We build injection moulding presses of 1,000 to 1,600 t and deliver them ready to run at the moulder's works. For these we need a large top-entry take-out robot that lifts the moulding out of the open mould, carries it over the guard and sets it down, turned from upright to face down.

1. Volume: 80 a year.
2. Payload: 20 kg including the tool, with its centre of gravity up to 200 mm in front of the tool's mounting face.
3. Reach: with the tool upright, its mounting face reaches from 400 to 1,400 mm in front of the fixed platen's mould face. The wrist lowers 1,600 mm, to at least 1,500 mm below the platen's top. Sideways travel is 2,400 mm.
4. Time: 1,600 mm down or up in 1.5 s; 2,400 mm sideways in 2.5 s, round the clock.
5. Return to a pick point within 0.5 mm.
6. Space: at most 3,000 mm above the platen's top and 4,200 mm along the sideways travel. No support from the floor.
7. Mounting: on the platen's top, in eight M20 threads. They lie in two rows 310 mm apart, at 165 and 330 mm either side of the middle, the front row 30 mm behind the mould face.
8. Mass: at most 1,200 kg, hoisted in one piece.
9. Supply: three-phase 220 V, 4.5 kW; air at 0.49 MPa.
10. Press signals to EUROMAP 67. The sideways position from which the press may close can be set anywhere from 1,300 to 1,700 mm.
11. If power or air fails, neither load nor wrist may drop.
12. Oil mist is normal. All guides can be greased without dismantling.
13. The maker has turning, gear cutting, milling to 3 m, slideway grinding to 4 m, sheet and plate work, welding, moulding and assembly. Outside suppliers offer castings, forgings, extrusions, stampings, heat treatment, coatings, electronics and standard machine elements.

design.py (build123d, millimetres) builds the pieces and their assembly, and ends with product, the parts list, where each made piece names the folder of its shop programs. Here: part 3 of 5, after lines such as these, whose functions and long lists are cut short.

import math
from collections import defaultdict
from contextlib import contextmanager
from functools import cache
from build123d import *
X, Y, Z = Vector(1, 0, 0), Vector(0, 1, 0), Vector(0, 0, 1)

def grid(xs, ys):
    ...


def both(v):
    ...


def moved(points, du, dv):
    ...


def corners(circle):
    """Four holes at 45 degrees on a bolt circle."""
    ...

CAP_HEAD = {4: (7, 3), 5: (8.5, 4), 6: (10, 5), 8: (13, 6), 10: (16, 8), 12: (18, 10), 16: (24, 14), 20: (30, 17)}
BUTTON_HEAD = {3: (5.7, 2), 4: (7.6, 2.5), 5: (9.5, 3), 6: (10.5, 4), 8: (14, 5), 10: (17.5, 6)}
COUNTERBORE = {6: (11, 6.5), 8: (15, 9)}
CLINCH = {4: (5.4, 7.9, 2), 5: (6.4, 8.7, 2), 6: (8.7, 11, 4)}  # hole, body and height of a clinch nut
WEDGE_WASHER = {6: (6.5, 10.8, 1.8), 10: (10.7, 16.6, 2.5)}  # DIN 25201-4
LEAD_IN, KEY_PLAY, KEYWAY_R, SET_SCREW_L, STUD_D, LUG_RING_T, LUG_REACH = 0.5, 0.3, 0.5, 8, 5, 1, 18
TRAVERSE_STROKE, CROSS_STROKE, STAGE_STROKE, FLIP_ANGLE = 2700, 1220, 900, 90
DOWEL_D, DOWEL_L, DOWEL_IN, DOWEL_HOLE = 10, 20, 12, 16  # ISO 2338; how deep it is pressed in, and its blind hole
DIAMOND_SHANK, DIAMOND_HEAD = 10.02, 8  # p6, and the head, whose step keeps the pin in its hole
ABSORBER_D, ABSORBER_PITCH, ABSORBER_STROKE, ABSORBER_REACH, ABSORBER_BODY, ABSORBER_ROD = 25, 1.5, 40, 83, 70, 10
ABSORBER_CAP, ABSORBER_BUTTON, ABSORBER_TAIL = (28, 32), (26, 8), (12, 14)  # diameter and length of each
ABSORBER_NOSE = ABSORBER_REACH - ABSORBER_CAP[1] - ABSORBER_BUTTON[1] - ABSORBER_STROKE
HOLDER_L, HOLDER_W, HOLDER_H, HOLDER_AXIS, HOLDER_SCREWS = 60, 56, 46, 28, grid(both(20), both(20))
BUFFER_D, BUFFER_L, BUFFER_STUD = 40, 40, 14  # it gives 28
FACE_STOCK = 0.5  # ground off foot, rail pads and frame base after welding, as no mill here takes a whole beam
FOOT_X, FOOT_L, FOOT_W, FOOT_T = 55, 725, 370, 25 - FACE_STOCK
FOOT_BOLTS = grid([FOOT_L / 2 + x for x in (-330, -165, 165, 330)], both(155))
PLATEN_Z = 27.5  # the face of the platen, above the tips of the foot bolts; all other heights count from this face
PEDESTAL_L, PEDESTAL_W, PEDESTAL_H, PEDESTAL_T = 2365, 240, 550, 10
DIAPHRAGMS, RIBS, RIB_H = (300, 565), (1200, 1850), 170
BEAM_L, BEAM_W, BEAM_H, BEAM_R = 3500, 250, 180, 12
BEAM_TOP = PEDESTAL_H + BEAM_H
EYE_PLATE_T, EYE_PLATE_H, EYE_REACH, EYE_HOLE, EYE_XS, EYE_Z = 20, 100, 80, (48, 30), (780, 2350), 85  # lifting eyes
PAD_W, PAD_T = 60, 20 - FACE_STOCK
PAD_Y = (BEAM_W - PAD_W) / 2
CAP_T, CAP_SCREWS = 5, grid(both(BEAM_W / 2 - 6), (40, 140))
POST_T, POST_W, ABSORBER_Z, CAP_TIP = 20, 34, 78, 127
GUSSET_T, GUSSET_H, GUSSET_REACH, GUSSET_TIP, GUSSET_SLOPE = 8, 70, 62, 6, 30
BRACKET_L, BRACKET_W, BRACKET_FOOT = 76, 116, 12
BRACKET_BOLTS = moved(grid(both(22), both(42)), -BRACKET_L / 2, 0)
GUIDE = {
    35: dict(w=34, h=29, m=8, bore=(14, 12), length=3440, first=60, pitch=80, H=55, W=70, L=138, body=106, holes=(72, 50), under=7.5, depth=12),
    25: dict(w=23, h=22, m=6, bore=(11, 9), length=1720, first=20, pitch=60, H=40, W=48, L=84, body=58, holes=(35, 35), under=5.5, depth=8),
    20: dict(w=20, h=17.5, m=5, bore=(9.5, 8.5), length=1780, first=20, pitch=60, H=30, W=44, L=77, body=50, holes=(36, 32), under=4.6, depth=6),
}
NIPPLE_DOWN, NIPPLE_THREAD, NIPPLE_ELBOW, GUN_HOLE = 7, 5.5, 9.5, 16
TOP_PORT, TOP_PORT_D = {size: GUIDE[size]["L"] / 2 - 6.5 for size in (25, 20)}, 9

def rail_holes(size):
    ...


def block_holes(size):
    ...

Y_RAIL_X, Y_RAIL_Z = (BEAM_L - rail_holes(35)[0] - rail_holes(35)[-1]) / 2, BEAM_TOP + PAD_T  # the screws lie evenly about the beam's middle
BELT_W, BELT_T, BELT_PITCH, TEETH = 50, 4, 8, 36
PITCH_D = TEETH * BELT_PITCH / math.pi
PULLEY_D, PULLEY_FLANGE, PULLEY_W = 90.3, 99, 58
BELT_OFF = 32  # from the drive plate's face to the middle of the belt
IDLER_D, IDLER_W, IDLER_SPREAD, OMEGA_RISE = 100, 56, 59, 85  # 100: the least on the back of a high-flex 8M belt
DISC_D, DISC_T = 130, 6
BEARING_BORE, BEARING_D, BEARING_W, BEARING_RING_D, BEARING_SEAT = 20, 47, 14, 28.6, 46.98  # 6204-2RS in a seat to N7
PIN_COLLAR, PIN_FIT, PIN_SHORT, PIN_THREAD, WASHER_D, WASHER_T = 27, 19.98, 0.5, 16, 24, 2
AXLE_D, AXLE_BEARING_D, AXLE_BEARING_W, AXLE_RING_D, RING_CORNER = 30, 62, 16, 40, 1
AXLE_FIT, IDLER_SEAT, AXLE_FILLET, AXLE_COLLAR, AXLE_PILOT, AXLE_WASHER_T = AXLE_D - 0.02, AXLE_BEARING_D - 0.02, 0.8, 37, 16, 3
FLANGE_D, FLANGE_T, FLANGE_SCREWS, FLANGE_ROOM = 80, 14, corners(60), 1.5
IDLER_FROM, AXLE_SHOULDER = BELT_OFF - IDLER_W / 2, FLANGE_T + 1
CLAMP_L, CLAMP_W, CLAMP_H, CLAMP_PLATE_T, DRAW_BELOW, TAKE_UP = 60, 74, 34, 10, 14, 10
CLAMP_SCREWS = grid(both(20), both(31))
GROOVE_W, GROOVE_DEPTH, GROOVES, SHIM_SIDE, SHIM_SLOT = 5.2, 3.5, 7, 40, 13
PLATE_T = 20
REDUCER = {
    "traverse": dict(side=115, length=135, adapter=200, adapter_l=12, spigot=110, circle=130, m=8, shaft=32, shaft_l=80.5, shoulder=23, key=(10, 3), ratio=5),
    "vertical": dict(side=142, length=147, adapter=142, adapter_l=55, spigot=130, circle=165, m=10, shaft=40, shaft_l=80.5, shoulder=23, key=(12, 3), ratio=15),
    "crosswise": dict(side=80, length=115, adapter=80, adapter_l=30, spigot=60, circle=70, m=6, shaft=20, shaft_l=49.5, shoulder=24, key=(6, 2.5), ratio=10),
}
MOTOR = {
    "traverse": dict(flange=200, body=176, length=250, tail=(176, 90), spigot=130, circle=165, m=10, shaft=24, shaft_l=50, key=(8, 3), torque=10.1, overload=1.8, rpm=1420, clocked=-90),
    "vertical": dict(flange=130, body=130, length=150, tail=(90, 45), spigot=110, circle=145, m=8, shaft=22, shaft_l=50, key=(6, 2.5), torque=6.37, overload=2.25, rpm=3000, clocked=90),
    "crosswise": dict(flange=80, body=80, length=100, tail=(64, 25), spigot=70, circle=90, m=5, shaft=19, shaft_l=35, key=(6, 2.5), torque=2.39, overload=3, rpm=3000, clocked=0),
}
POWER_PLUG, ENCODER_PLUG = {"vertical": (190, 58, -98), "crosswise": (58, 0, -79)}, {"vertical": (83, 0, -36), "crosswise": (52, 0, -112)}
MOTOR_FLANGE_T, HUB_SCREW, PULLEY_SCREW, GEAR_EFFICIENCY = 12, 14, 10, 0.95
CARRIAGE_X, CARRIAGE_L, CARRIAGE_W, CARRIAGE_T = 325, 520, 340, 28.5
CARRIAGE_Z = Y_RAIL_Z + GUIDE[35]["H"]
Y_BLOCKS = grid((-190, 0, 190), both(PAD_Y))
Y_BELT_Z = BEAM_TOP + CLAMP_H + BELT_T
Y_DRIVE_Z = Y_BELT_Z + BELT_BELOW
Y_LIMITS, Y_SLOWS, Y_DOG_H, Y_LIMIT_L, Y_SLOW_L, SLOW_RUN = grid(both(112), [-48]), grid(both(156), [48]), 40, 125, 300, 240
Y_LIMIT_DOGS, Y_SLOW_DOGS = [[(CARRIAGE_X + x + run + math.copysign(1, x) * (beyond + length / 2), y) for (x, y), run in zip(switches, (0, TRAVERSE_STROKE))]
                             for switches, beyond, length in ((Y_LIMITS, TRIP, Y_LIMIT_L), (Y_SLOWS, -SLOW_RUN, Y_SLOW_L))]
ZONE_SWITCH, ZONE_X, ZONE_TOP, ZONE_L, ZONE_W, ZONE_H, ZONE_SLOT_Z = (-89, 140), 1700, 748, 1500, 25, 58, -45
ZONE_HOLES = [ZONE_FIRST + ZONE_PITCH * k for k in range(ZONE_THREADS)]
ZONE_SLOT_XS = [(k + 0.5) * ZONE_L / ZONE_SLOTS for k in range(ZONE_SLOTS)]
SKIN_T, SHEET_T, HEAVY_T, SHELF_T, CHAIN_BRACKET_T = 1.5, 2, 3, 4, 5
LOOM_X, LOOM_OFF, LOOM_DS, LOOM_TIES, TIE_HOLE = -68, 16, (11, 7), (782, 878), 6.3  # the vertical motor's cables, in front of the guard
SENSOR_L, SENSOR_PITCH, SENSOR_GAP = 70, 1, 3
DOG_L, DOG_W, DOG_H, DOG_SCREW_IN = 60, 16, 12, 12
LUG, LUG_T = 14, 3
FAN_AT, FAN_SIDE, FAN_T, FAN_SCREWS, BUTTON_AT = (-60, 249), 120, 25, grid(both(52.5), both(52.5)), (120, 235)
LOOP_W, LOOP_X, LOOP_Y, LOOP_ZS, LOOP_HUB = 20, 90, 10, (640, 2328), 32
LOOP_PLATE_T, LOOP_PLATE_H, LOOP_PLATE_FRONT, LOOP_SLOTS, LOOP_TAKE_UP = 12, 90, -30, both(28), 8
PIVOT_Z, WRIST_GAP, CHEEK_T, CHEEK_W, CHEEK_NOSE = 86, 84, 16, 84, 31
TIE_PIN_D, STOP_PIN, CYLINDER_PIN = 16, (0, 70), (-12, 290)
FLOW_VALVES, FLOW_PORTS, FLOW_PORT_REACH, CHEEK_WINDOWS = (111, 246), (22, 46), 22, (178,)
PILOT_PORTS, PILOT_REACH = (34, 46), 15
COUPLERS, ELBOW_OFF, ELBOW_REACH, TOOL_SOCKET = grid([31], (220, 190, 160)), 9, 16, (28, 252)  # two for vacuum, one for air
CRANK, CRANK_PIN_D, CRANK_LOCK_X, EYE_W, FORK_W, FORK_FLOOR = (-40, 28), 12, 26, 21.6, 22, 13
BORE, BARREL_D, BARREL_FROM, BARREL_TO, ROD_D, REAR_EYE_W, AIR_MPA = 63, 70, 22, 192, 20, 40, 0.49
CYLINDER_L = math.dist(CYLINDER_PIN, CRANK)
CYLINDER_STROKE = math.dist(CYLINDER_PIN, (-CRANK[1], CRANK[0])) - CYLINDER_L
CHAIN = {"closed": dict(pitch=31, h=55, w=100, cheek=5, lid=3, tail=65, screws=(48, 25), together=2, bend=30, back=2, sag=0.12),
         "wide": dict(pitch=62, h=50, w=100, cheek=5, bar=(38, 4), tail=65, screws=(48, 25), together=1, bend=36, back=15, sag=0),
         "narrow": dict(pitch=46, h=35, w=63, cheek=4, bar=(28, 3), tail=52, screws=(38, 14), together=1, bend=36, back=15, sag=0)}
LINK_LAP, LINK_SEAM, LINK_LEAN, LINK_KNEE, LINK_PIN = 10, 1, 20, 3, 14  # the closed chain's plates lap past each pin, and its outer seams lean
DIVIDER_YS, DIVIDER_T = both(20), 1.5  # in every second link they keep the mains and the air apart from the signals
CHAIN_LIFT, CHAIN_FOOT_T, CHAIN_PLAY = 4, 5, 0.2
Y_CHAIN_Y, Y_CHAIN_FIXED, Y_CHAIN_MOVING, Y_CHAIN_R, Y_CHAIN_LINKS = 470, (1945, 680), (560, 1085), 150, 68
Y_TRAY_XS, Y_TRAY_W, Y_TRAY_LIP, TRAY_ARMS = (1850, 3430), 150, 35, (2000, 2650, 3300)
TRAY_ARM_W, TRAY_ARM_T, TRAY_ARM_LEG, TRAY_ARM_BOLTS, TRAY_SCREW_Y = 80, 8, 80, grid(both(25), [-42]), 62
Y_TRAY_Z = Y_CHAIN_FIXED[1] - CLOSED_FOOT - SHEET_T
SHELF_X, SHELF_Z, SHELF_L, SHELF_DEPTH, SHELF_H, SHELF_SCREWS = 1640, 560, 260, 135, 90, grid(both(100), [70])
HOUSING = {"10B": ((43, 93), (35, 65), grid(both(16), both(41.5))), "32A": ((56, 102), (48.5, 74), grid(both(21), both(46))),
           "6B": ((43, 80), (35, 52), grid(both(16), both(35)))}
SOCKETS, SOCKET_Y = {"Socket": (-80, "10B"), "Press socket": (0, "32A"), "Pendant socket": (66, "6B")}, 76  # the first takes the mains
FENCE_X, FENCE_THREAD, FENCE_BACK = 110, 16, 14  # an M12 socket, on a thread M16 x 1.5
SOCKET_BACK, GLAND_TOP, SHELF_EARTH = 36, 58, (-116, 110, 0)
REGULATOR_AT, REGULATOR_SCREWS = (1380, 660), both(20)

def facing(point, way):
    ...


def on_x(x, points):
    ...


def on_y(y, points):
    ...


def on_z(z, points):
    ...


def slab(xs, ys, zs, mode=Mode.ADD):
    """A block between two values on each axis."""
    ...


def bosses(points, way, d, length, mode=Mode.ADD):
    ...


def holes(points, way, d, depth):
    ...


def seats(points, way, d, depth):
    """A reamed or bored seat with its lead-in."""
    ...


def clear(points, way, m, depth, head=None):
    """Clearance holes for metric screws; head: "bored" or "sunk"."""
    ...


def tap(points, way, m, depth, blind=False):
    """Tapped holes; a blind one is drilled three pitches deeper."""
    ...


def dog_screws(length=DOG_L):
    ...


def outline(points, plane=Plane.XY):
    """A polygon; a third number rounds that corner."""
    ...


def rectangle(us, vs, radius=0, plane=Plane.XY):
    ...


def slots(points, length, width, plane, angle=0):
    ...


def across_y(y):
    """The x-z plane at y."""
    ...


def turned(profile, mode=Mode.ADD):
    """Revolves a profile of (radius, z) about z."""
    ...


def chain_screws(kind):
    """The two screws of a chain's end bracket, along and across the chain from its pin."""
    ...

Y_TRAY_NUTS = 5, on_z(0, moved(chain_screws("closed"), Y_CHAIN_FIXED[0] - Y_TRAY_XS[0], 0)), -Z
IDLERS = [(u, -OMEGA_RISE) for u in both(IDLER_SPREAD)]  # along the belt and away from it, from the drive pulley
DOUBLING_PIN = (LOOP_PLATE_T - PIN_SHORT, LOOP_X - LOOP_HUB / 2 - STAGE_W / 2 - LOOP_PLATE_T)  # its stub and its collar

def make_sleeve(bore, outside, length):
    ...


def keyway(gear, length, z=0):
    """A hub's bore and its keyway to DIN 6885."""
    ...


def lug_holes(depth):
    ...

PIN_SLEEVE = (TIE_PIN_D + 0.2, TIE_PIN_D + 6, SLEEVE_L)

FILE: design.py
def make_pin_sleeve():
    return make_sleeve(*PIN_SLEEVE)


# ======================================================================================================================
# Bought parts

def hex_key(z, across, depth):
    with BuildSketch(Plane.XY.offset(z)) as sketch:
        RegularPolygon(across / 2, 6, major_radius=False)
    extrude(sketch.sketch, depth, dir=-Z, mode=Mode.SUBTRACT)


@cache
def make_cap_screw(m, length):
    with BuildPart() as screw:
        d, key = CAP_HEAD[m]
        turned([(0, -length), (m / 2, -length), (m / 2, 0), (d / 2, 0), (d / 2, 0.9 * m), (d / 2 - 0.1 * m, m), (0, m)])
        hex_key(m, key, 0.55 * m)
    return screw.part


@cache
def make_button_screw(m, length):
    with BuildPart() as screw:
        d, key = BUTTON_HEAD[m]
        turned([(0, -length), (m / 2, -length), (m / 2, 0), (d / 2, 0), (0.45 * d, 0.25 * m), (0.65 * key, 0.55 * m), (0, 0.55 * m)])
        hex_key(0.55 * m, key, 0.35 * m)
    return screw.part

@cache
def make_flat_screw(m, length):
    with BuildPart() as screw:
        turned([(0, -length), (m / 2, -length), (m / 2, -0.62 * m), (1.12 * m, 0), (0, 0)])
        hex_key(0, BUTTON_HEAD[m][1], 0.4 * m)
    return screw.part


@cache
def make_set_screw():
    with BuildPart() as screw:
        turned([(0, -SET_SCREW_L), (2.4, -SET_SCREW_L), (3, 0.6 - SET_SCREW_L), (3, 0), (0, 0)])
        hex_key(0, 3, 3)
    return screw.part


@cache
def make_ring(bore, outside, thickness):
    """A washer, shim, standoff or inner bearing ring."""
    with BuildPart() as ring:
        turned([(bore / 2, 0), (outside / 2, 0), (outside / 2, thickness), (bore / 2, thickness)])
    return ring.part


@cache
def make_outer_ring(inner, outside, width):
    """With its balls and seals, down to the inner ring."""
    with BuildPart() as ring:
        half = [(inner / 2 + 0.1, 0.3), (outside / 2 - 3.5, 0.3), (outside / 2 - 3.5, 0), (outside / 2, 0)]
        turned(half + [(r, width - z) for r, z in half[::-1]])
    return ring.part


@cache
def make_idler_inner_ring():
    with BuildPart() as ring:
        half = [(AXLE_D / 2, RING_CORNER), (AXLE_D / 2 + RING_CORNER, 0), (AXLE_RING_D / 2, 0)]
        turned(half + [(r, AXLE_BEARING_W - z) for r, z in half[::-1]])
    return ring.part


@cache
def make_nut(m, across, height):
    with BuildPart() as nut:
        with BuildSketch():
            RegularPolygon(across / 2, 6, major_radius=False)
            Circle(m / 2, mode=Mode.SUBTRACT)
        extrude(amount=height)
    return nut.part


@cache
def make_clinch_nut(m):
    with BuildPart() as nut:
        hole, body, high = CLINCH[m]
        turned([(m / 2, -0.9), (hole / 2, -0.9), (hole / 2, 0), (body / 2, 0), (body / 2, high), (m / 2, high)])
    return nut.part


@cache
def make_earth_stud():
    with BuildPart() as stud:
        turned([(0, 0), (STUD_D / 2, 0), (STUD_D / 2, 11.4), (STUD_D / 2 - 0.6, 12), (0, 12)])
    return stud.part


@cache
def make_ring_terminal():
    with BuildPart() as lug:
        bosses([(0, 0, 0)], Z, 10, LUG_RING_T)
        slab((0, 10), both(2), (0, LUG_RING_T))
        bosses([(8, 0, 3)], X, 5.6, LUG_REACH - 8)
        clear([(0, 0, 0)], Z, 5, LUG_RING_T)
    return lug.part


@cache
def make_shim_pack():
    with BuildPart() as pack:
        extrude(rectangle(both(SHIM_SIDE / 2), both(SHIM_SIDE / 2), 3, Plane.YZ), TAKE_UP, dir=X)
        extrude(slots([(0, -SHIM_SIDE / 2)], SHIM_SIDE + SHIM_SLOT, SHIM_SLOT, Plane.YZ, 90), TAKE_UP, dir=X, mode=Mode.SUBTRACT)
    return pack.part


@cache
def make_dowel(d, length):
    with BuildPart() as dowel:
        bosses([(0, 0, 0)], Z, d, length)
        chamfer(dowel.edges().filter_by(GeomType.CIRCLE), d / 10)
    return dowel.part


@cache
def make_diamond_pin():
    """The second pin of a pair: its head is relieved along x, toward the first, so that their distance needn't match."""
    with BuildPart() as pin:
        shank, r, land = DIAMOND_SHANK / 2, DIAMOND_HEAD / 2 - 0.01, 1.2
        turned([(0, 0), (shank - 1, 0), (shank, 1), (shank, DOWEL_IN), (r, DOWEL_IN), (r, DOWEL_L - 1), (r - 1, DOWEL_L), (0, DOWEL_L)])
        for s in both(1):
            relief = [(s * land, -r), (s * (r - 1), 0), (s * land, r), (s * DOWEL_D, r), (s * DOWEL_D, -r)]
            extrude(outline(relief[::-s], Plane.XY.offset(DOWEL_IN)), DOWEL_L, dir=Z, mode=Mode.SUBTRACT)
    return pin.part


def rail_section(size, play=0.0):
    w, h = GUIDE[size]["w"] / 2 + play, GUIDE[size]["h"]
    half = [(w - 0.8, -play), (w, 0.8), (w, 0.3 * h), (w - 0.14 * h, 0.44 * h), (w - 0.14 * h, 0.6 * h), (w, 0.74 * h), (w, 0.92 * h), (w - 0.08 * h, h + play)]
    return outline(half + [(-y, z) for y, z in half[::-1]], Plane.YZ)


@cache
def make_rail(size):
    with BuildPart() as rail:
        g = GUIDE[size]
        extrude(rail_section(size), g["length"], dir=X)
        tops = [(x, 0, g["h"]) for x in rail_holes(size)]
        clear(tops, -Z, g["m"], g["h"])
        holes(tops, -Z, *g["bore"])
    return rail.part


@cache
def make_block(size):
    """A guide block with its end caps; the origin is on the underside of its rail."""
    with BuildPart() as block:
        g = GUIDE[size]
        slab(both(g["body"] / 2), both(g["W"] / 2), (g["under"], g["H"]))
        extrude(rectangle(both(g["W"] / 2 - 1), (g["under"], g["H"] - 1.5), 3, Plane.YZ), g["L"] / 2, both=True)
        if size in TOP_PORT:
            ports = on_z(g["H"], grid(both(TOP_PORT[size]), [0]))
            bosses(ports, -Z, TOP_PORT_D, 2)
            holes(ports, -Z, 2, 5)
        else:
            tap([(g["L"] / 2, 0, g["H"] - NIPPLE_DOWN)], -X, 6, NIPPLE_THREAD + 2)
        extrude(rail_section(size, 0.05), g["L"], both=True, mode=Mode.SUBTRACT)
        tap(on_z(g["H"], block_holes(size)), -Z, g["m"], g["depth"])
    return block.part


NIPPLE_HEAD = [(2.3, 0), (2.3, 2), (3.25, 3.5), (3.25, 4.5), (1.5, 7), (0, 7)]


@cache
def make_grease_nipple():
    """Form A."""
    with BuildPart() as nipple:
        with BuildSketch():
            RegularPolygon(3.5, 6, major_radius=False)
        extrude(amount=3)
        turned([(0, -NIPPLE_THREAD), (3, -NIPPLE_THREAD), (3, 1), (2.3, 1), *moved(NIPPLE_HEAD[1:], 0, 3)])
    return nipple.part


@cache
def make_angled_nipple():
    """Form C; its head points along x."""
    with BuildPart() as nipple:
        extrude(rectangle(both(4.5), both(4.5), 1), NIPPLE_ELBOW + 4.5, dir=Z)
        bosses([(0, 0, 0)], -Z, 6, NIPPLE_THREAD)
        head = Plane(origin=(4.5, 0, NIPPLE_ELBOW), x_dir=-Y, z_dir=Z)
        revolve(outline([(0, 0), *NIPPLE_HEAD], head), Axis(head.origin, X))
    return nipple.part


def shaft_screw(axis):
    return 6 if axis == "crosswise" else PULLEY_SCREW


def carrier_d(gear):
    return 0.6 * gear["side"]


@cache
def make_reducer_housing(axis):
    """The origin is on the mounting face; the output points along z."""
    with BuildPart() as housing:
        g, motor = REDUCER[axis], MOTOR[axis]
        neck = g["length"] - g["adapter_l"]
        bosses([(0, 0, 0)], -Z, g["side"] - 2 * (axis != "crosswise") * 6, neck)
        if axis != "crosswise":
            extrude(rectangle(both(g["side"] / 2), both(g["side"] / 2), 10), neck - 12, dir=-Z)
        if axis == "traverse":
            bosses([(0, 0, -neck)], -Z, g["adapter"], g["adapter_l"])
        else:
            extrude(rectangle(both(g["adapter"] / 2), both(g["adapter"] / 2), 8, Plane.XY.offset(-neck)), g["adapter_l"], dir=-Z)
        bosses([(0, 0, 0)], Z, g["spigot"] - 0.02, 8)
        holes([(0, 0, 8)], -Z, g["shaft"] + 8.1, 14)
        holes([(0, 0, -5.95)], -Z, carrier_d(g) + 0.1, 34.1)
        holes([(0, 0, -g["length"])], Z, motor["shaft"] + 20.1, g["length"] - 40)
        holes([(0, 0, -g["length"])], Z, motor["spigot"], 5)
        holes([(0, 0, HUB_SCREW - g["length"])], Y.rotate(Axis.Z, motor["clocked"]), 8, g["adapter"])
        tap(on_z(0, corners(g["circle"])), -Z, g["m"], 2 * g["m"])
        tap(on_z(-g["length"], corners(motor["circle"])), Z, motor["m"], min(18, g["adapter_l"]))
    return housing.part


@cache
def make_reducer_output(axis):
    with BuildPart() as output:
        g = REDUCER[axis]
        r, neck, end, (wide, high) = g["shaft"] / 2 - 0.01, g["shaft"] / 2 + 4, g["shaft_l"], g["key"]
        turned([(0, -40), (carrier_d(g) / 2, -40), (carrier_d(g) / 2, -6), (neck, -6), (neck, g["shoulder"]), (r, g["shoulder"]), (r, end - 1), (r - 1, end), (0, end)])
        extrude(rectangle((0, r + high), both(wide / 2 - 0.01), KEYWAY_R, Plane.XY.offset(g["shoulder"] + 2)), end - g["shoulder"] - 5, dir=Z)
        tap([(0, 0, end)], -Z, shaft_screw(axis), 2.2 * shaft_screw(axis))
    return output.part


@cache
def make_reducer_input(axis):
    """The sun gear with the keyed hub for the motor's shaft."""
    with BuildPart() as sun:
        g, motor = REDUCER[axis], MOTOR[axis]
        bosses([(0, 0, 8 - g["length"])], Z, motor["shaft"] + 20, g["length"] - 48.1)
        holes([(0, 0, -g["length"])], Z, motor["shaft"], motor["shaft_l"] + 0.2)
        slab((0, motor["shaft"] / 2 + motor["key"][1] + KEY_PLAY), both(motor["key"][0] / 2), (-g["length"], motor["shaft_l"] - g["length"]), Mode.SUBTRACT)
        tap([(0, 0, HUB_SCREW - g["length"])], Y, 6, motor["shaft"] + 10)
    return sun.part


@cache
def make_motor_case(axis):
    """The origin is on the flange; brake and encoder are in the tail, the plugs on the +x side."""
    with BuildPart() as case:
        m = MOTOR[axis]
        r, back, (tail_d, tail_l) = m["body"] / 2, -m["length"], m["tail"]
        if axis == "traverse":
            bosses([(0, 0, 0)], -Z, m["flange"], MOTOR_FLANGE_T)
        else:
            extrude(rectangle(both(m["flange"] / 2), both(m["flange"] / 2), 6), MOTOR_FLANGE_T, dir=-Z)
        with BuildSketch(Plane.XY.offset(-MOTOR_FLANGE_T)) as body:
            if axis == "traverse":
                Circle(r - 16)
                for start in (-30, -15, 0, 15, 30):  # no fin stands behind a screw
                    with PolarLocations(r - 10, 4, start):
                        Rectangle(19, 4)
            else:
                Rectangle(2 * r, 2 * r)
                with Locations(*grid(both(r), both(r))):
                    notch = 2 * (r - m["circle"] / 8**0.5 + m["m"] + 1)
                    RectangleRounded(notch, notch, m["m"], mode=Mode.SUBTRACT)
        extrude(amount=m["length"] - MOTOR_FLANGE_T, dir=-Z)
        turned([(0, back), (tail_d / 2, back), (tail_d / 2, back - tail_l + 6), (tail_d / 2 - 6, back - tail_l), (0, back - tail_l)])
        if axis == "traverse":  # the fan cowl has a flat behind each screw
            with Locations((0, 0, back)), PolarLocations(r, 4, 45):
                Box(32, tail_d, tail_l, align=(Align.CENTER, Align.CENTER, Align.MAX), mode=Mode.SUBTRACT)
        bosses([(0, 0, 0)], Z, m["spigot"] - 0.02, 4)
        if axis == "traverse":
            slab((r - 34, r + 42), both(45), (back + 30, back + 130))
        if axis == "crosswise":
            for (x, _, z), half in ((POWER_PLUG[axis], 12), (ENCODER_PLUG[axis], 9)):
                slab((tail_d / 2 - 4, x), both(half), (z - half, z + half))
        if axis == "vertical":
            x, y, z = POWER_PLUG[axis]
            slab((r - 2, r + 8), both(20), (z - 20, z + 20))
            with BuildLine() as elbow:
                FilletPolyline((r, 0, z), (x, 0, z), (x, y, z), radius=30)
            with BuildSketch(Plane(origin=(r, 0, z), z_dir=X)):
                Circle(16)
            sweep(path=elbow.line)
            x, _, z = ENCODER_PLUG[axis]
            slab((r - 2, x), both(24), (z - 12, z + 12))
        holes([(0, 0, 4)], -Z, m["shaft"] + 0.1, m["length"] + 4)
        holes([(0, 0, -24.95)], -Z, r + 1, m["length"] - 44.9)
        clear(on_z(0, corners(m["circle"])), -Z, m["m"], MOTOR_FLANGE_T)
    return case.part


@cache
def make_motor_rotor(axis):
    with BuildPart() as rotor:
        m = MOTOR[axis]
        r, drum, back = m["shaft"] / 2 - 0.01, m["body"] / 4, -m["length"]
        turned([(0, back + 1), (r, back + 1), (r, back + 20), (drum, back + 20), (drum, -25), (r, -25), (r, m["shaft_l"] - 1), (r - 1, m["shaft_l"]), (0, m["shaft_l"])])
        slab((0, r + m["key"][1]), both(m["key"][0] / 2 - 0.01), (12, m["shaft_l"] - 3))
    return rotor.part


def toothed_rim(z, width):
    with BuildSketch(Plane.XY.offset(z)) as rim:
        Circle(PULLEY_D / 2)
        with PolarLocations(PULLEY_D / 2 - 1.2, TEETH, 180 / TEETH):
            Circle(2.6, mode=Mode.SUBTRACT)
    extrude(rim.sketch, width, dir=Z)


@cache
def make_drive_pulley(axis):
    with BuildPart() as pulley:
        flange = (PULLEY_W - BELT_W - 0.6) / 2
        toothed_rim(flange, PULLEY_W - 2 * flange)
        bosses([(0, 0, 0), (0, 0, PULLEY_W - flange)], Z, PULLEY_FLANGE, flange)
        keyway(REDUCER[axis], PULLEY_W)
    return pulley.part


@cache
def make_doubling_pulley():
    with BuildPart() as pulley:
        side = (LOOP_HUB - LOOP_W - 0.9) / 2
        toothed_rim(side, LOOP_HUB - 2 * side)
        bosses([(0, 0, side - 2), (0, 0, LOOP_HUB - side)], Z, PULLEY_FLANGE, 2)
        bosses([(0, 0, 0)], Z, BEARING_D + 14, LOOP_HUB)
        holes([(0, 0, 0)], Z, BEARING_D - 6, LOOP_HUB)
        seats([(0, 0, 0)], Z, BEARING_SEAT, BEARING_W)
        seats([(0, 0, LOOP_HUB)], -Z, BEARING_SEAT, BEARING_W)
    return pulley.part


@cache
def make_belt(length):
    with BuildPart() as belt:
        slab((0, length), both(BELT_W / 2), (-BELT_T, 0))
    return belt.part


WRAP = PULLEY_D / 2 + 0.4


@cache
def make_belt_loop():
    """The part of an open belt that the idlers lift round the drive pulley; it travels with the drive."""
    with BuildPart() as loop:
        idler, small = Vector(IDLER_SPREAD, -OMEGA_RISE), IDLER_D / 2 + 0.05
        lean = math.atan2(idler.Y, idler.X) + math.acos((WRAP + BELT_T + small) / idler.length)
        at = lambda centre, r, a: centre + Vector(math.cos(a), math.sin(a)) * r
        with BuildSketch():
            with BuildLine():
                ends = []
                for big, little in ((WRAP, small + BELT_T), (WRAP + BELT_T, small)):
                    leave = math.pi + math.asin((small - 0.8) / little)
                    for side in both(1):
                        flip = lambda p: (side * p.X, p.Y)
                        Line(flip(at(Vector(), big, lean)), flip(at(idler, little, lean + math.pi)))
                        ThreePointArc(*[flip(at(idler, little, a)) for a in (lean + math.pi, (lean + math.pi + leave) / 2, leave)])
                        ends.append(flip(at(idler, little, leave)))
                    start = at(Vector(), big, lean)
                    ThreePointArc(start, (0, big), (-start.X, start.Y))
                Line(ends[0], ends[2])
                Line(ends[1], ends[3])
            make_face()
            with Locations((0, PULLEY_D / 2 + 1)):
                Rectangle(14, 2)
            with Locations((0, 1.8 - OMEGA_RISE - small)):
                Rectangle(2 * IDLER_SPREAD - 30, 2)
        extrude(amount=BELT_W / 2, both=True)
    return loop.part


@cache
def make_doubling_belt():
    """Endless; x runs from the lower pulley to the upper one."""
    with BuildPart() as belt:
        span, r = LOOP_ZS[1] - LOOP_ZS[0], PULLEY_D / 2
        with BuildSketch():
            with Locations((span / 2, 0)):
                SlotCenterToCenter(span, 2 * (r + BELT_T))
                SlotCenterToCenter(span, 2 * WRAP, mode=Mode.SUBTRACT)
            for side in both(1):
                with Locations((span / 2, side * (r + 1))):
                    Rectangle(span - 16 + side * 30, 2)
        extrude(amount=LOOP_W / 2, both=True)
    return belt.part


def cheeks(c, outer, xs, centre):
    """A pair of a chain link's side plates, rounded about a pin at x = centre: the outer with eyes, the inner with pins."""
    w, t, r = c["w"] / 2, c["cheek"], c["h"] / 2
    ys = (w - t + CHAIN_PLAY, w) if outer else (w - 2 * t, w - t)
    for s in both(1):
        slab(xs, [s * y for y in ys], both(r))
        bosses([(centre, s * ys[0], 0)], s * Y, 2 * r, ys[1] - ys[0])
        if outer:
            holes([(centre, s * ys[0], 0)], s * Y, 0.7 * r + 0.3, t)
        else:
            bosses([(centre, s * ys[1], 0)], s * Y, 0.7 * r, t - 0.5)


@cache
def make_chain_link(kind):
    with BuildPart() as link:
        c = CHAIN[kind]
        p, r, w, t, (bar, bar_t) = c["pitch"], c["h"] / 2, c["w"] / 2, c["cheek"], c["bar"]
        cheeks(c, False, (0, p / 2), 0)
        cheeks(c, True, (p / 2, p), p)
        for s in both(1):
            slab((r + 1, p - r - 1), (s * (w - 2 * t - 1), s * w), both(r))
            slab((p / 2 - bar / 2, p / 2 + bar / 2), both(w - 2 * t - 0.5), (s * (r - bar_t), s * r))
    return link.part


def seam(x, lean=0, relief=0):
    """An edge of a closed link, from the outside of the chain's bend over its knee to the inside, where the relief lets it bend."""
    r = CHAIN["closed"]["h"] / 2
    outside, inside = x - (r - LINK_KNEE) * math.tan(math.radians(lean)), x + (r + LINK_KNEE) * math.tan(math.radians(relief))
    return [(outside, r), (x, LINK_KNEE), (inside, -r)]


def lapped_cheeks(outer, shape, centre):
    """A pair of the closed chain's side plates: the outer with eyes at x = centre, the inner with pins."""
    w, t = CHAIN["closed"]["w"] / 2, CHAIN["closed"]["cheek"]
    for s in both(1):
        face = s * (w if outer else w - t)
        extrude(outline(shape, across_y(face)), t - CHAIN_PLAY * outer, dir=-s * Y)
        if outer:
            holes([(centre, face, 0)], -s * Y, LINK_PIN + 0.3, t - CHAIN_PLAY)
        else:
            bosses([(centre, face, 0)], s * Y, LINK_PIN, t - 0.5)


@cache
def make_closed_link(dividers=()):
    """A short tube. Its outer plates lap over the next link, and its lid under it."""
    with BuildPart() as link:
        c = CHAIN["closed"]
        p, r, w, t, lid = c["pitch"], c["h"] / 2, c["w"] / 2, c["cheek"], c["lid"]
        rear, front = LINK_LAP + LINK_SEAM, p - LINK_LAP - LINK_SEAM
        tube = seam(-LINK_LAP, 0, c["bend"]) + [(front, -r), (front, r)]
        extrude(outline(tube, Plane.XZ), w - 2 * t, both=True)
        slab(both(p), both(w - 2 * t), both(r - lid), Mode.SUBTRACT)
        tongue = [(front - lid, r - lid), (front - lid, r - 2 * lid), (p, r - 2 * lid), (p, r - lid - LINK_SEAM / 2), (front, r - lid - LINK_SEAM / 2), (front, r - lid)]
        extrude(outline(tongue, Plane.XZ), w - 2 * t - LINK_SEAM, both=True)
        for y in dividers:
            slab((rear, front), [y + v for v in both(DIVIDER_T / 2)], both(r - lid))
        lapped_cheeks(False, tube, 0)
        for s in both(1):
            slab((rear, front), (s * (w - t), s * (w - t + CHAIN_PLAY)), (LINK_KNEE, r))
        lapped_cheeks(True, seam(rear, LINK_LEAN, c["bend"]) + seam(p + LINK_LAP, LINK_LEAN)[::-1], p)
    return link.part


@cache
def make_chain_end(kind, eyes):
    """An end bracket: its pin is on the origin, its tail toward -x, its foot below."""
    with BuildPart() as end:
        c = CHAIN[kind]
        r, w, t, tail = c["h"] / 2, c["w"] / 2, c["cheek"], c["tail"]
        if kind != "closed":
            cheeks(c, eyes, (-r - 8, 0), 0)
        elif eyes:
            lapped_cheeks(True, [(-r - 8, r), (-r - 8, -r), *[(x, -z) for x, z in seam(LINK_LAP, LINK_LEAN)]], 0)
        else:  # the last link pivots freely on two tongues
            lapped_cheeks(False, [(-r - 8, -LINK_LAP), (LINK_LAP, -LINK_LAP, LINK_LAP - 1), (LINK_LAP, LINK_LAP, LINK_LAP - 1), (-r - 8, LINK_LAP)], 0)
        for s in both(1):
            slab((-tail, -r - 7), (s * (w - 2 * t), s * w), both(r))
        slab((-tail, -r - 7), both(w), (-r - CHAIN_LIFT, CHAIN_FOOT_T - r - CHAIN_LIFT))
        clear(on_z(-r - CHAIN_LIFT, chain_screws(kind)), Z, 5, CHAIN_FOOT_T)
    return end.part


@cache
def make_absorber():
    with BuildPart() as body:
        r, bore, back, floor = ABSORBER_D / 2, ABSORBER_ROD / 2 + 0.05, -ABSORBER_BODY, -ABSORBER_STROKE - 10
        tail, end = ABSORBER_TAIL[0] / 2, back - ABSORBER_TAIL[1]
        turned([(0, end), (tail, end), (tail, back), (r, back), (r, ABSORBER_NOSE), (bore, ABSORBER_NOSE), (bore, floor), (0, floor)])
    return body.part


@cache
def make_absorber_plunger():
    with BuildPart() as plunger:
        rod, r, under = ABSORBER_ROD / 2, ABSORBER_BUTTON[0] / 2, ABSORBER_NOSE + ABSORBER_STROKE
        turned([(0, -9), (rod, -9), (rod, under), (r, under), (r, under + ABSORBER_BUTTON[1]), (0, under + ABSORBER_BUTTON[1])])
    return plunger.part


@cache
def make_absorber_cap():
    with BuildPart() as cap:
        r, seat = ABSORBER_CAP[0] / 2, ABSORBER_REACH - ABSORBER_CAP[1]
        turned([(0, seat), (r, seat), (r, ABSORBER_REACH, 3), (0, ABSORBER_REACH)])
    return cap.part


@cache
def make_buffer():
    with BuildPart() as buffer:
        turned([(0, -BUFFER_STUD), (4, -BUFFER_STUD), (4, 0), (BUFFER_D / 2, 0), (BUFFER_D / 2, BUFFER_L, 3), (0, BUFFER_L)])
    return buffer.part


@cache
def make_sensor():
    with BuildPart() as sensor:
        turned([(0, 0), (6, 0), (6, SENSOR_L), (3.5, SENSOR_L), (3.5, SENSOR_L + 5), (0, SENSOR_L + 5)])
    return sensor.part


@cache
def make_module(w, d, h):
    with BuildPart() as module:
        extrude(rectangle(both(w / 2), both(d / 2), 3), h, dir=Z)
        slab(both(min(w / 2, 16)), both(d / 2 + LUG), (0, LUG_T))
        slab(both(7), both(0.4 * d), (h, h + 8))
        clear(on_z(LUG_T, lug_holes(d)), -Z, 4, LUG_T)
        if h >= 125:
            for s in both(1):
                extrude(slots(grid([0], range(20, h - 40, 14)), 0.7 * d, 6, Plane.YZ.offset(s * w / 2)), 3, dir=-s * X, mode=Mode.SUBTRACT)
    return module.part


@cache
def make_socket(size):
    """Its closed back and cable gland stand up through the shelf."""
    with BuildPart() as socket:
        (wide, long), (w, l), screws = HOUSING[size]
        extrude(rectangle(both(wide / 2), both(long / 2), 3), 4, dir=-Z)
        extrude(rectangle(both(wide / 2), both(l / 2 + 4), 3), 29, dir=-Z)
        extrude(rectangle(both(w / 2), both(l / 2), 2, Plane.XY.offset(-29)), 16, dir=Z, mode=Mode.SUBTRACT)
        extrude(rectangle(both(w / 2 - 1), both(l / 2 - 1), 3), SOCKET_BACK, dir=Z)
        bosses([(0, 0, SOCKET_BACK)], Z, 27, GLAND_TOP - SOCKET_BACK)
        clear(on_z(0, screws), -Z, 4, 4)
    return socket.part


@cache
def make_fence_socket():
    with BuildPart() as socket:
        r = FENCE_THREAD / 2
        turned([(0, -4), (6, -4), (6, -13), (7.5, -13), (7.5, -4), (10, -4), (10, 0), (r, 0), (r, FENCE_BACK), (0, FENCE_BACK)])
    return socket.part


@cache
def make_regulator():
    """Filter regulator with bowl, knob and gauge, and a hand valve at its inlet that vents the robot and takes a padlock;
    the origin is on the back of its bracket."""
    with BuildPart() as regulator:
        slab(both(30), (0, 3), (-60, 12))
        slab(both(26), (3, 58), (-70, -20))
        bosses([(0, 34, -20)], Z, 26, 45)
        bosses([(0, 32, -70)], -Z, 46, 95)
        bosses([(0, 58, -45)], Y, 42, 20)
        bosses([(-92, 32, -45)], X, 18, 134)
        slab((-78, -36), (12, 52), (-70, -20))
        bosses([(-57, 32, -20)], Z, 36, 14)
        slab((-80, -34), (28, 36), (-6, 10))
        clear(on_y(3, grid(REGULATOR_SCREWS, [0])), -Y, 6, 3)
    return regulator.part


@cache
def make_fan():
    with BuildPart() as fan:
        extrude(rectangle(both(FAN_SIDE / 2), both(FAN_SIDE / 2), 6), FAN_T, dir=Z)
        holes([(0, 0, 0)], Z, FAN_SIDE - 5, FAN_T)
        bosses([(0, 0, 2)], Z, 46, FAN_T - 2)
        slab(both(FAN_SIDE / 2), both(3), (FAN_T - 3, FAN_T))
        with Locations((0, 0, 11)), PolarLocations(37, 7):
            Box(36, 24, 1.5, rotation=(35, 0, 0))
        clear(on_z(FAN_T, FAN_SCREWS), -Z, 4, FAN_T)
    return fan.part


@cache
def make_lamp():
    with BuildPart() as lamp:
        turned([(0, -35), (11, -35), (11, 0), (17, 0), (17, 16, 10), (0, 16)])
    return lamp.part


@cache
def make_stop_button():
    with BuildPart() as button:
        turned([(0, -45), (11, -45), (11, 0), (15, 0), (15, 10), (10, 10), (10, 16), (20, 16), (20, 28, 8), (0, 28)])
    return button.part


@cache
def make_grommet(hole, bore, wall):
    with BuildPart() as grommet:
        r = hole / 2
        turned([(bore / 2, -2), (r + 1, -2), (r + 1, 0), (r, 0), (r, wall), (r + 4, wall), (r + 4, wall + 2), (bore / 2, wall + 2)])
    return grommet.part


@cache
def make_cable_tie():
    """With its stand-off and its split, barbed foot, which goes along y into a sheet."""
    with BuildPart() as tie:
        band, wide, long = 1.3, LOOM_DS[0] + 0.4, sum(LOOM_DS) + 2.4
        middle = [(0, LOOM_DS[1] / 2 + 0.2 - LOOM_OFF - long / 2)]
        bosses([(0, 0, 0)], -Y, 9, LOOM_OFF - LOOM_DS[1] / 2)
        extrude(slots(middle, long + 2 * band, wide + 2 * band, Plane.XY, 90), 2.4, both=True)
        extrude(slots(middle, long, wide, Plane.XY, 90), 5, both=True, mode=Mode.SUBTRACT)
        r = TIE_HOLE / 2
        revolve(outline([(0, 0), (r - 0.05, 0), (r - 0.05, SHEET_T), (r + 0.4, SHEET_T), (r - 1, SHEET_T + 4), (0, SHEET_T + 4)]), Axis.Y)
        slab(both(1), (-6, SHEET_T + 4), both(5), Mode.SUBTRACT)
    return tie.part


PISTON_AT, PISTON_L, PORTS, PORT_REACH, REEDS, REED_TURN = 60, 20, (40, 172), 49, (68, 132), 40


@cache
def make_cylinder_barrel():
    """From its rear eye along z, with two port elbows behind, the end lock in front and two reed switches on bands.
    The lock's pawl drops into the piston when the tool face is upright; air to the rear port lifts it.
    The stop pin ends the inward stroke 1 mm early; the rod's threaded eye sets the outward end."""
    with BuildPart() as barrel:
        r = BARREL_D / 2
        turned([(0, BARREL_FROM), (r - 3, BARREL_FROM), (r, BARREL_FROM + 3), (r, 56), (r - 1.5, 56), (r - 1.5, 156), (r, 156), (r, BARREL_TO - 3),
                (r - 3, BARREL_TO), (17, BARREL_TO), (17, BARREL_TO + 10), (0, BARREL_TO + 10)])
        bosses([(-REAR_EYE_W / 2, 0, 0)], X, 30, REAR_EYE_W)
        slab(both(REAR_EYE_W / 2), both(15), (0, BARREL_FROM))
        for z in REEDS:
            bosses([(0, 0, z)], Z, BARREL_D, 8)
            with Locations(Rot(0, 0, REED_TURN)):
                slab(both(6), (r - 8, r + 7), (z - 10, z + 18))
        bosses([(0, r - 5, PORTS[0])], Y, 24, 13)
        bosses([(0, 5 - r, z) for z in PORTS], -Y, 14, PORT_REACH - r + 5)
        holes([(-REAR_EYE_W / 2, 0, 0)], X, TIE_PIN_D + 0.06, REAR_EYE_W)
        holes([(0, 0, PISTON_AT - 1)], Z, BORE, PISTON_L + CYLINDER_STROKE + 1.2)
        holes([(0, 0, PISTON_AT)], Z, ROD_D + 0.1, BARREL_TO)
    return barrel.part


@cache
def make_cylinder_rod():
    with BuildPart() as rod:
        bosses([(0, 0, PISTON_AT + 0.1)], Z, BORE - 0.1, PISTON_L)
        bosses([(0, 0, PISTON_AT + PISTON_L)], Z, ROD_D, CYLINDER_L - PISTON_AT - PISTON_L)
        bosses([(-EYE_W / 2, 0, CYLINDER_L)], X, 26, EYE_W)
        holes([(-EYE_W / 2, 0, CYLINDER_L)], X, CRANK_PIN_D + 0.06, EYE_W)
    return rod.part


@cache
def make_flow_valve():
    """With a pilot check valve; two small ports behind take its pilot from the other line, and give that line's valve its own."""
    with BuildPart() as valve:
        turned([(0, -10), (5, -10), (5, 0), (9, 0), (9, 12), (7, 12), (7, 16), (10, 16), (10, 52), (6, 52), (6, 58), (2.5, 58), (2.5, 66), (5, 66), (5, 74), (0, 74)])
        for z, way in zip(FLOW_PORTS, (X, Y)):
            bosses([(0, 0, z)], way, 10, FLOW_PORT_REACH)
        bosses([(0, 0, z) for z in PILOT_PORTS], X, 7, PILOT_REACH)
    return valve.part


@cache
def make_tool_coupler():
    with BuildPart() as coupler:
        turned([(1.2, -6), (2.5, -6), (2.5, 0), (5, 0), (5, 14), (4, 14), (4, 16), (5, 16), (5, 18), (3, 18), (3, 4), (1.2, 4)])
    return coupler.part


@cache
def make_tool_socket():
    with BuildPart() as socket:
        turned([(0, -CHEEK_T - 2), (6, -CHEEK_T - 2), (6, 0), (8, 0), (8, 4), (7, 4), (7, 13), (6, 13), (6, 5), (0, 5)])
    return socket.part


@cache
def make_tool_elbow():
    with BuildPart() as elbow:
        turned([(0, -6), (2.5, -6), (2.5, 0), (5.5, 0), (5.5, ELBOW_OFF + 6), (0, ELBOW_OFF + 6)])
        bosses([(0, 0, ELBOW_OFF)], X, 10, ELBOW_REACH)
        holes([(0, 0, -6)], Z, 2.4, ELBOW_OFF + 7)
        holes([(-2, 0, ELBOW_OFF)], X, 6, ELBOW_REACH + 2)
    return elbow.part


# ======================================================================================================================
# A rolling chain: straight from its first pin, round its bend, and through its free span to its last pin

def chain_headings(links, turn, sag, start, bent):
    """The direction of each link, when the bend starts at link "start" and takes "bent" links of "turn" degrees; beyond it the chain sags."""
    ramp = lambda v: 0 if v < -0.5 else (v + 0.5) ** 2 / 2 if v < 0.5 else v
    return [turn * ramp(k + 0.5 - start) - (turn + sag) * ramp(k + 0.5 - start - bent) for k in range(links)]


def chain_pins(pitch, headings):
    pins = [Vector()]
    for a in headings:
        pins.append(pins[-1] + Vector(math.cos(math.radians(a)), math.sin(math.radians(a))) * pitch)
    return pins


def chain_lie(pitch, radius, links, sag, end):
    """The headings at which the last pin lies on "end", given along the first link and across it."""
    turn = 2 * math.degrees(math.asin(pitch / 2 / radius))
    start, bent = (links * pitch - math.pi * radius + end.X) / 2 / pitch, 180 / turn
    miss = lambda s, b: chain_pins(pitch, chain_headings(links, turn, sag, s, b))[-1] - end
    for _ in range(12):
        here = miss(start, bent)
        a, b = (miss(start + 1e-3, bent) - here) * 1e3, (miss(start, bent + 1e-3) - here) * 1e3
        start, bent = start - here.cross(b).Z / a.cross(b).Z, bent - a.cross(here).Z / a.cross(b).Z
    return chain_headings(links, turn, sag, start, bent)


if __name__ == "__main__":
    places, bodies, sizes = defaultdict(list), defaultdict(list, base=[]), {}
    joins, joints, couples, loops, drives, orders = [], [], [], [], [], [[]]

    def world(point):
        return list(Vector(point) + Z * PLATEN_Z)

    def fit(name, body, *ats):
        """Adds copies of a piece to a body, and gives their names."""
        first = len(places[name])
        places[name] += [Pos(0, 0, PLATEN_Z) * at for at in ats]
        copies = [f"{name}-{first + k + 1}" for k in range(len(ats))]
        bodies[body] += copies
        return copies

    def put(copies, way, travel):
        orders[-1].append({"put": copies, "from": list(way), "travel": travel})

    def mount(name, body, at, way, travel=300, **joined):
        """One step: a copy, or several, come in from "way"; press=copy or weld=[copies] joins them."""
        copies = fit(name, body, *(at if isinstance(at, list) else [at]))
        put(copies, way, travel)
        for how, others in joined.items():
            joins.extend([copy, other, how] for copy in copies for other in ([others] if isinstance(others, str) else others))
        return copies[0]

    @contextmanager
    def aside(group, way, travel):
        """What is mounted within is built on the bench, and then comes in as one."""
        orders.append([])
        yield
        steps = orders.pop()
        orders[-1].append({"group": group, "steps": steps})
        put([f"@{group}"], way, travel)

    def along(at, way):
        return (at * Pos(way)).position - at.position

    def screw(head, m, length, body, at, points, way, travel=None):
        """Screws at points of the piece that lies at "at"; their heads face "way" of that piece."""
        name = f"{head} screw M{m}x{length}"
        sizes[name] = {"Cap": "ISO4762", "Button": "ISO7380", "Flat": "ISO10642"}[head] + f" M{m}x{length}"
        put(fit(name, body, *[at * facing(p, way) for p in points]), along(at, way), travel or length + 15)

    def locked_screw(head, m, length, body, at, z):
        """The screw in the end of a turning shaft, on its wedge-locking washer."""
        mount(f"Wedge washer M{m}", body, at * Pos(0, 0, z), along(at, Z), 20)
        screw(head, m, length, body, at, [(0, 0, z + WEDGE_WASHER[m][2])], Z)

    def frame(origin, x, z):
        return Plane(origin=origin, x_dir=x, z_dir=z).location

    def hinge(name, on, at, way=Z, **more):
        joints.append({"name": name, "type": "hinge", "on": on, "moves": name, "at": world(at.position), "axis": list(along(at, way)), **more})

    def slide(name, on, moves, at, axis, ends):
        joints.append({"name": name, "type": "slide", "on": on, "moves": moves, "at": world(at), "axis": list(axis), "range": list(ends)})

    def guide(size, body, at, moving, block_xs, length=20):
        """A rail is screwed down, and its blocks are slid on from its end."""
        g = GUIDE[size]
        mount(f"Rail {size}", body, at, along(at, Z), 100)
        screw("Cap", g["m"], length, body, at, [(x, 0, g["h"] - g["bore"][1]) for x in rail_holes(size)], Z)
        for x in sorted(block_xs):
            mount(f"Block {size}", moving, at * Pos(x, 0, 0), along(at, X), g["length"] - x + g["L"])

    def sensors(body, tips, way, nut_at):
        """Inductive switches whose backs point along "way", locked by a nut on the plate."""
        mount("Proximity switch", body, [facing(tip, way) for tip in tips], way, 100)
        mount("Switch nut", body, [facing(Vector(tip) + way * nut_at, way) for tip in tips], way, 100)

    def absorber(body, at, through, out=0):
        """Screwed into a face, set "out" beyond its least reach, and locked behind it. Its plunger gives beyond the axis' range; it is drawn fast"""
        put([copy for name in ("Shock absorber", "Absorber plunger", "Absorber cap") for copy in fit(name, body, at * Pos(0, 0, out))], along(at, Z), 100)
        mount("Absorber nut", body, at * facing((0, 0, -through), -Z), along(at, -Z), 50)

    def stop(body, at, length):
        """A holder on its foot, with the absorber toward its x."""
        mount("Absorber holder", body, at, along(at, Z), 40)
        screw("Cap", 8, length, body, at, on_z(HOLDER_H, HOLDER_SCREWS), Z)
        absorber(body, at * facing((HOLDER_L / 2, 0, HOLDER_AXIS), X), HOLDER_L)

    def nipple(body, point, way, head=None, travel=20):
        """In a face that looks along "way"; an angled one has its head toward "head"."""
        mount("Angled nipple" if head else "Grease nipple", body, frame(point, head, way) if head else facing(point, way), way, travel)

    def dog(name, body, at, height, screw_l, length=DOG_L):
        mount(name, body, at, along(at, Z), 60)
        screw("Flat", 5, screw_l, body, at, on_z(height, grid(dog_screws(length), [0])), Z)

    def pin(name, body, at, into):
        mount(name, body, at * Pos(0, 0, -DOWEL_IN), along(at, Z), 30, press=into)

    def wheel(name, on, face, piece, start, end, ring_zs, parts, washer_t):
        """A roller or pulley from "start" to "end" on its fixed pin; z of face points out of the plate.
        ring_zs: where its first bearing, its spacer and its second bearing begin; parts: its rings, spacer and end washer."""
        out, (outer, inner, spacer, washer), (first, between, second) = along(face, Z), parts, ring_zs
        with aside(name, out, 100):
            roller = mount(piece, name, face * Pos(0, 0, start), out)
            for z, way in ((first, -out), (second, out)):
                if z == second:
                    mount(spacer, on, face * Pos(0, 0, between), out, end - start)
                rings = fit(outer, name, face * Pos(0, 0, z)) + fit(inner, on, face * Pos(0, 0, z))
                put(rings, way, 40)
                joins.append([rings[0], roller, "press"])
        mount(washer, on, face * Pos(0, 0, end), out, 30)
        screw("Button", 8, 16, on, face, [(0, 0, end + washer_t)], Z)
        hinge(name, on, face * Pos(0, 0, (start + end) / 2))
        return roller

    def idler(name, on, face):
        mount("Idler pin", on, face, along(face, Z), 60)
        screw("Cap", 8, 20, on, face, on_z(FLANGE_T - COUNTERBORE[8][1], FLANGE_SCREWS), Z, 70)
        end = IDLER_FROM + IDLER_W
        return wheel(name, on, face, "Idler", IDLER_FROM, end, (AXLE_SHOULDER, AXLE_SHOULDER + AXLE_BEARING_W, end - AXLE_BEARING_W),
                     ("Idler outer ring", "Idler inner ring", "Idler spacer", "Idler washer"), AXLE_WASHER_T)

    def doubling_pulley(name, on, face):
        out, start = along(face, Z), DOUBLING_PIN[1]
        mount("Doubling pin", on, face, out, 60)
        mount("Pin washer", on, face * facing((0, 0, -LOOP_PLATE_T), -Z), -out, 30)
        screw("Button", 8, 16, on, face, [(0, 0, -LOOP_PLATE_T - WASHER_T)], -Z)
        return wheel(name, on, face, "Doubling pulley", start, start + LOOP_HUB, (start, start + BEARING_W, start + LOOP_HUB - BEARING_W),
                     ("Outer ring", "Inner ring", "Doubling spacer", "Pin washer"), WASHER_T)

    def reducer(axis, on, at, wheel_body):
        name = axis.capitalize()
        parts = fit(f"{name} reducer", on, at) + fit(f"{name} reducer output", wheel_body, at) + fit(f"{name} reducer input", f"{axis} rotor", at * Rot(0, 0, MOTOR[axis]["clocked"]))
        put(parts, along(at, -Z), 200)
        hinge(wheel_body, on, at)
        hinge(f"{axis} rotor", on, at * Pos(0, 0, -REDUCER[axis]["length"]))
        couples.append({"follows": f"{axis} rotor", "drive": wheel_body, "ratio": REDUCER[axis]["ratio"], "between": [parts[2], parts[1]], "unit": True})

    def motor(axis, on, at, radius, brake):
        name, m, gear = axis.capitalize(), MOTOR[axis], REDUCER[axis]
        at = at * Pos(0, 0, -gear["length"]) * Rot(0, 0, m["clocked"])
        parts = fit(f"{name} motor", on, at) + fit(f"{name} rotor", f"{axis} rotor", at)
        put(parts, along(at, -Z), 120)
        mount("Set screw", f"{axis} rotor", at * facing((0, m["shaft"] / 2 - 0.01 + SET_SCREW_L, HUB_SCREW), Y), along(at, Y), 80)
        screw("Cap", m["m"], 25 if m["m"] > 5 else 20, on, at, on_z(-MOTOR_FLANGE_T, corners(m["circle"])), -Z, m["length"])
        force = m["torque"] * gear["ratio"] * GEAR_EFFICIENCY / radius * 1000
        drives.append({"joint": axis, "by": parts, "rated": round(force), "peak": round(force * m["overload"]),
                       "speed": round(m["rpm"] / gear["ratio"] / 60 * 2 * math.pi * radius), "brake": brake})

    def drive_head(axis, on, face):
        """Reducer and idlers on a drive plate; face has z out of the plate and y away from the belt."""
        gear = REDUCER[axis]
        reducer(axis, on, face * Pos(0, 0, -PLATE_T), f"{axis} pulley")
        screw("Flat", gear["m"], 35, on, face, on_z(0, corners(gear["circle"])), Z)
        return [idler(f"{axis} idler {k + 1}", on, face * Pos(u, v, 0)) for k, (u, v) in enumerate(IDLERS)]

    def belt_drive(axis, on, face, idlers, belt):
        """Pulley, belt and motor on a drive head."""
        out, turning, seat = along(face, Z), f"{axis} pulley", REDUCER[axis]["shoulder"] - PLATE_T
        pulley = mount(turning.capitalize(), turning, face * Pos(0, 0, seat), out, 100)
        loop = fit("Belt loop", on, face * Pos(0, 0, BELT_OFF))
        orders[-1].append({"put": loop, "in_place": "threaded"})
        mount("Pulley disc", turning, face * Pos(0, 0, seat + PULLEY_W), along(face, Y), 140)
        locked_screw("Button", PULLEY_SCREW, 25, turning, face, seat + PULLEY_W + DISC_T)
        motor(axis, on, face * Pos(0, 0, -PLATE_T), PITCH_D / 2, True)
        couples[:0] = [{"follows": turning, "drive": axis, "between": [pulley, belt], "belt": loop[0]},
                       *({"follows": f"{axis} idler {k + 1}", "drive": axis, "between": [roller, belt], "friction": True} for k, roller in enumerate(idlers))]

    def belt_ends(body, clamps, belt, at, anchor_t, gaps, length):
        """Two clamps, each with x toward its draw bolt, and the open belt between them. The bolts tension it, and are then tightened
        on shims: the traverse belt to 2,000 N and the vertical one to 3,000 N, so that no span goes slack at peak torque or under the brake."""
        for clamp, gap in zip(clamps, gaps):
            mount("Belt clamp", body, clamp, along(clamp, Z), 60)
            screw("Cap", 12, length, body, clamp, [(CLAMP_L / 2 + gap + anchor_t, 0, -DRAW_BELOW)], X)
        orders[-1].append({"put": fit(belt, body, at), "in_place": "threaded"})
        for clamp in clamps:
            mount("Clamp plate", body, clamp * Pos(0, 0, BELT_T), along(clamp, Z), 10, clamp=f"{belt}-1")
            screw("Button", 6, 25, body, clamp, on_z(BELT_T + CLAMP_PLATE_T, CLAMP_SCREWS), Z)
        for clamp in [clamp for clamp, gap in zip(clamps, gaps) if gap]:
            mount("Shim pack", body, clamp * Pos(CLAMP_L / 2, 0, -DRAW_BELOW), along(clamp, Z), 60)

    def clinch(sheet, body, at, *rows):
        for m, points, behind in rows:
            mount(f"Clinch nut M{m}", body, [at * facing(p, behind) for p in points], along(at, behind), 8, press=sheet)

    def clinched(name, body, at, way, *rows):
        """A sheet that comes with its clinch nuts."""
        with aside(f"{name.lower()} {len(places[name]) + 1}", way, 100):
            clinch(mount(name, body, at, way), body, at, *rows)

    def earth(sheet, body, at, t):
        """A stud through a sheet, with its terminal; gives the place where the wire leaves along -y."""
        mount("Earth stud", body, at, along(at, -Z), 15, press=sheet)
        mount("Ring terminal", body, at * Pos(0, 0, t), along(at, Z), 15)
        mount("Earth nut", body, at * Pos(0, 0, t + LUG_RING_T), along(at, Z), 15)
        return (at * Pos(LUG_REACH, 0, t + 3)).position

    def module(name, body, at, depth):
        mount(name, body, at, along(at, Z), 400)
        screw("Cap", 4, 8, body, at, on_z(LUG_T, lug_holes(depth)), Z)

    # Every screw that has no locking washer or nut goes in with medium thread locker

    # ---- Pedestal and traverse beam, one weldment: MIG fillets. It is stress relieved at 600 C and straightened. Lying on its pads, it has
    # its foot ground; then, bolted down by that foot, both rail seats and their shoulders in one set-up
    pedestal = Pos(FOOT_X, 0, 0)
    foot = mount("Foot", "base", pedestal, Z)
    side_y = (PEDESTAL_W - PEDESTAL_T) / 2
    side = mount("Pedestal side", "base", pedestal * Pos(0, side_y, 0), Z, weld=foot)
    back = mount("Pedestal back", "base", pedestal * Pos(0, 0, FOOT_T), -Y, weld=[foot, side])
    belly = mount("Pedestal belly", "base", pedestal, -Y, weld=[foot, side])
    mount("Diaphragm", "base", [pedestal * Pos(x, 0, PEDESTAL_H) for x in DIAPHRAGMS], -Y, weld=[foot, side])
    mount("Rib", "base", [pedestal * Pos(x, 0, PEDESTAL_H) for x in RIBS], -Y, weld=side)
    webs = [f"{name}-{k + 1}" for name in ("Diaphragm", "Rib") for k in range(len(places[name]))]
    front = mount("Pedestal side", "base", pedestal * Pos(0, -side_y, 0), -Y, weld=[foot, back, belly, *webs])
    beam = Pos(0, 0, PEDESTAL_H)
    tube = mount("Traverse beam", "base", beam, Z, weld=[side, front, back, belly])
    for at in (Pos(0, -PAD_Y, BEAM_TOP), Pos(BEAM_L, PAD_Y, BEAM_TOP) * Rot(0, 0, 180)):
        pad = mount("Rail pad", "base", at, Z, weld=tube)
        mount("Rail shoulder", "base", at * Pos(0, GUIDE[35]["w"] / 2, PAD_T + FACE_STOCK), Z, weld=pad)
    mount("Lifting eye", "base", [beam * Pos(x, BEAM_W / 2, EYE_Z) for x in EYE_XS], Y, weld=tube)
    mount("Platen washer", "base", [pedestal * Pos(p) for p in on_z(FOOT_T, FOOT_BOLTS)], Z, 30)
    screw("Cap", 20, 55, "base", pedestal, on_z(FOOT_T + 3, FOOT_BOLTS), Z)

    # ---- On the traverse beam
    for y in both(PAD_Y):
        guide(35, "base", Pos(Y_RAIL_X, y, Y_RAIL_Z), "carriage", [CARRIAGE_X + x - Y_RAIL_X for x, v in Y_BLOCKS if v == y], 30)
    for x, y in Y_BLOCKS:  # those that face another block look out sideways
        end = (CARRIAGE_X + x + GUIDE[35]["L"] / 2, y, CARRIAGE_Z - NIPPLE_DOWN)
        nipple("carriage", end, X, Y * math.copysign(1, y) if x < max(Y_BLOCKS)[0] else None)
    beam_ends = [Rot(0, 0, 180), Pos(BEAM_L, 0, 0)]
    for end in beam_ends:
        mount("End cap", "base", end * beam, along(end, X), 50)
        screw("Flat", 4, 12, "base", end * beam, on_x(CAP_T, CAP_SCREWS), X)
        bracket = end * Pos(0, 0, BEAM_TOP)
        with aside(f"end bracket {len(places['End cap'])}", Z, 150):  # MIG fillets, in a jig; the anchor's lie behind it, and its face stays flat for the shims
            sole, gusset_y = mount("End bracket foot", "base", bracket, Z), (POST_W + GUSSET_T) / 2
            gusset = mount("End bracket gusset", "base", bracket * Pos(0, gusset_y, 0), Z, 100, weld=sole)
            uprights = [mount(name, "base", bracket, Z, 100, weld=gusset) for name in ("End bracket post", "End bracket anchor")]
            mount("End bracket gusset", "base", bracket * Pos(0, -gusset_y, 0), Z, 100, weld=[sole, *uprights])
        screw("Cap", 12, 25, "base", bracket, on_z(BRACKET_FOOT, BRACKET_BOLTS), Z, 80)
    for name, spots, length in (("Traverse dog", Y_LIMIT_DOGS, Y_LIMIT_L), ("Slow dog", Y_SLOW_DOGS, Y_SLOW_L)):
        for x, y in spots:
            dog(name, "base", Pos(x, y, BEAM_TOP), Y_DOG_H, 50, length)
    mount("Zone cam", "base", Pos(ZONE_X, BEAM_W / 2, ZONE_TOP), Y, 50)
    in_slots = [min(ZONE_HOLES, key=lambda hole: abs(hole - ZONE_X - x)) for x in ZONE_SLOT_XS]
    screw("Cap", 6, 12, "base", Pos(0, BEAM_W / 2, ZONE_TOP), on_y(HEAVY_T, grid(in_slots, [ZONE_SLOT_Z])), Y)
    Y_BELT_X = BRACKET_L + TAKE_UP
    belt_ends("base", [end * Pos(-Y_BELT_X - CLAMP_L / 2, 0, BEAM_TOP + CLAMP_H) for end in beam_ends], "Traverse belt", Pos(Y_BELT_X, 0, Y_BELT_Z), BRACKET_L, (TAKE_UP, TAKE_UP), 110)
    for end in beam_ends:
        absorber("base", end * facing((-POST_T, 0, BEAM_TOP + ABSORBER_Z), -X), POST_T, CAP_TIP - POST_T - ABSORBER_REACH)
    for x in TRAY_ARMS:
        arm = Pos(x, BEAM_W / 2, Y_TRAY_Z)
        mount("Tray arm", "base", arm, Y, 50)
        screw("Cap", 8, 20, "base", arm, on_y(TRAY_ARM_T, TRAY_ARM_BOLTS), Y)
    clinched("Traverse tray", "base", Pos(Y_TRAY_XS[0], Y_CHAIN_Y, Y_TRAY_Z), Z, Y_TRAY_NUTS)
    screw("Button", 6, 10, "base", Pos(0, Y_CHAIN_Y, Y_TRAY_Z), on_z(SHEET_T, grid(TRAY_ARMS, both(TRAY_SCREW_Y))), Z, 50)
    shelf = Pos(SHELF_X, BEAM_W / 2, SHELF_Z)
    with aside("shelf", Y, 50):
        shelf_earth = earth(mount("Socket shelf", "base", shelf, Y), "base", shelf * frame(SHELF_EARTH, -Y, Z), SHELF_T)
    screw("Cap", 6, 12, "base", shelf, on_y(SHELF_T, SHELF_SCREWS), Y)
    for name, (x, size) in SOCKETS.items():
        mount(name, "base", shelf * Pos(x, SOCKET_Y, 0), -Z, 80)
        screw("Cap", 4, 8, "base", shelf * Pos(x, SOCKET_Y, 0), on_z(-4, HOUSING[size][2]), -Z, 45)
    mount("Fence socket", "base", shelf * Pos(FENCE_X, SOCKET_Y, 0), -Z, 40)
    mount("Socket nut", "base", shelf * Pos(FENCE_X, SOCKET_Y, SHELF_T), Z, 30)
    regulator = Pos(REGULATOR_AT[0], BEAM_W / 2, REGULATOR_AT[1])
    mount("Filter regulator", "base", regulator, Y, 50)
    screw("Cap", 6, 12, "base", regulator, on_y(3, grid(REGULATOR_SCREWS, [0])), Y, 80)

    # ---- Traverse carriage
    slide("traverse", "base", "carriage", (CARRIAGE_X, 0, CARRIAGE_Z), X, (0, TRAVERSE_STROKE))
    carriage, y_drive = Pos(CARRIAGE_X, 0, CARRIAGE_Z), frame((CARRIAGE_X, BELT_OFF, Y_DRIVE_Z), X, -Y)
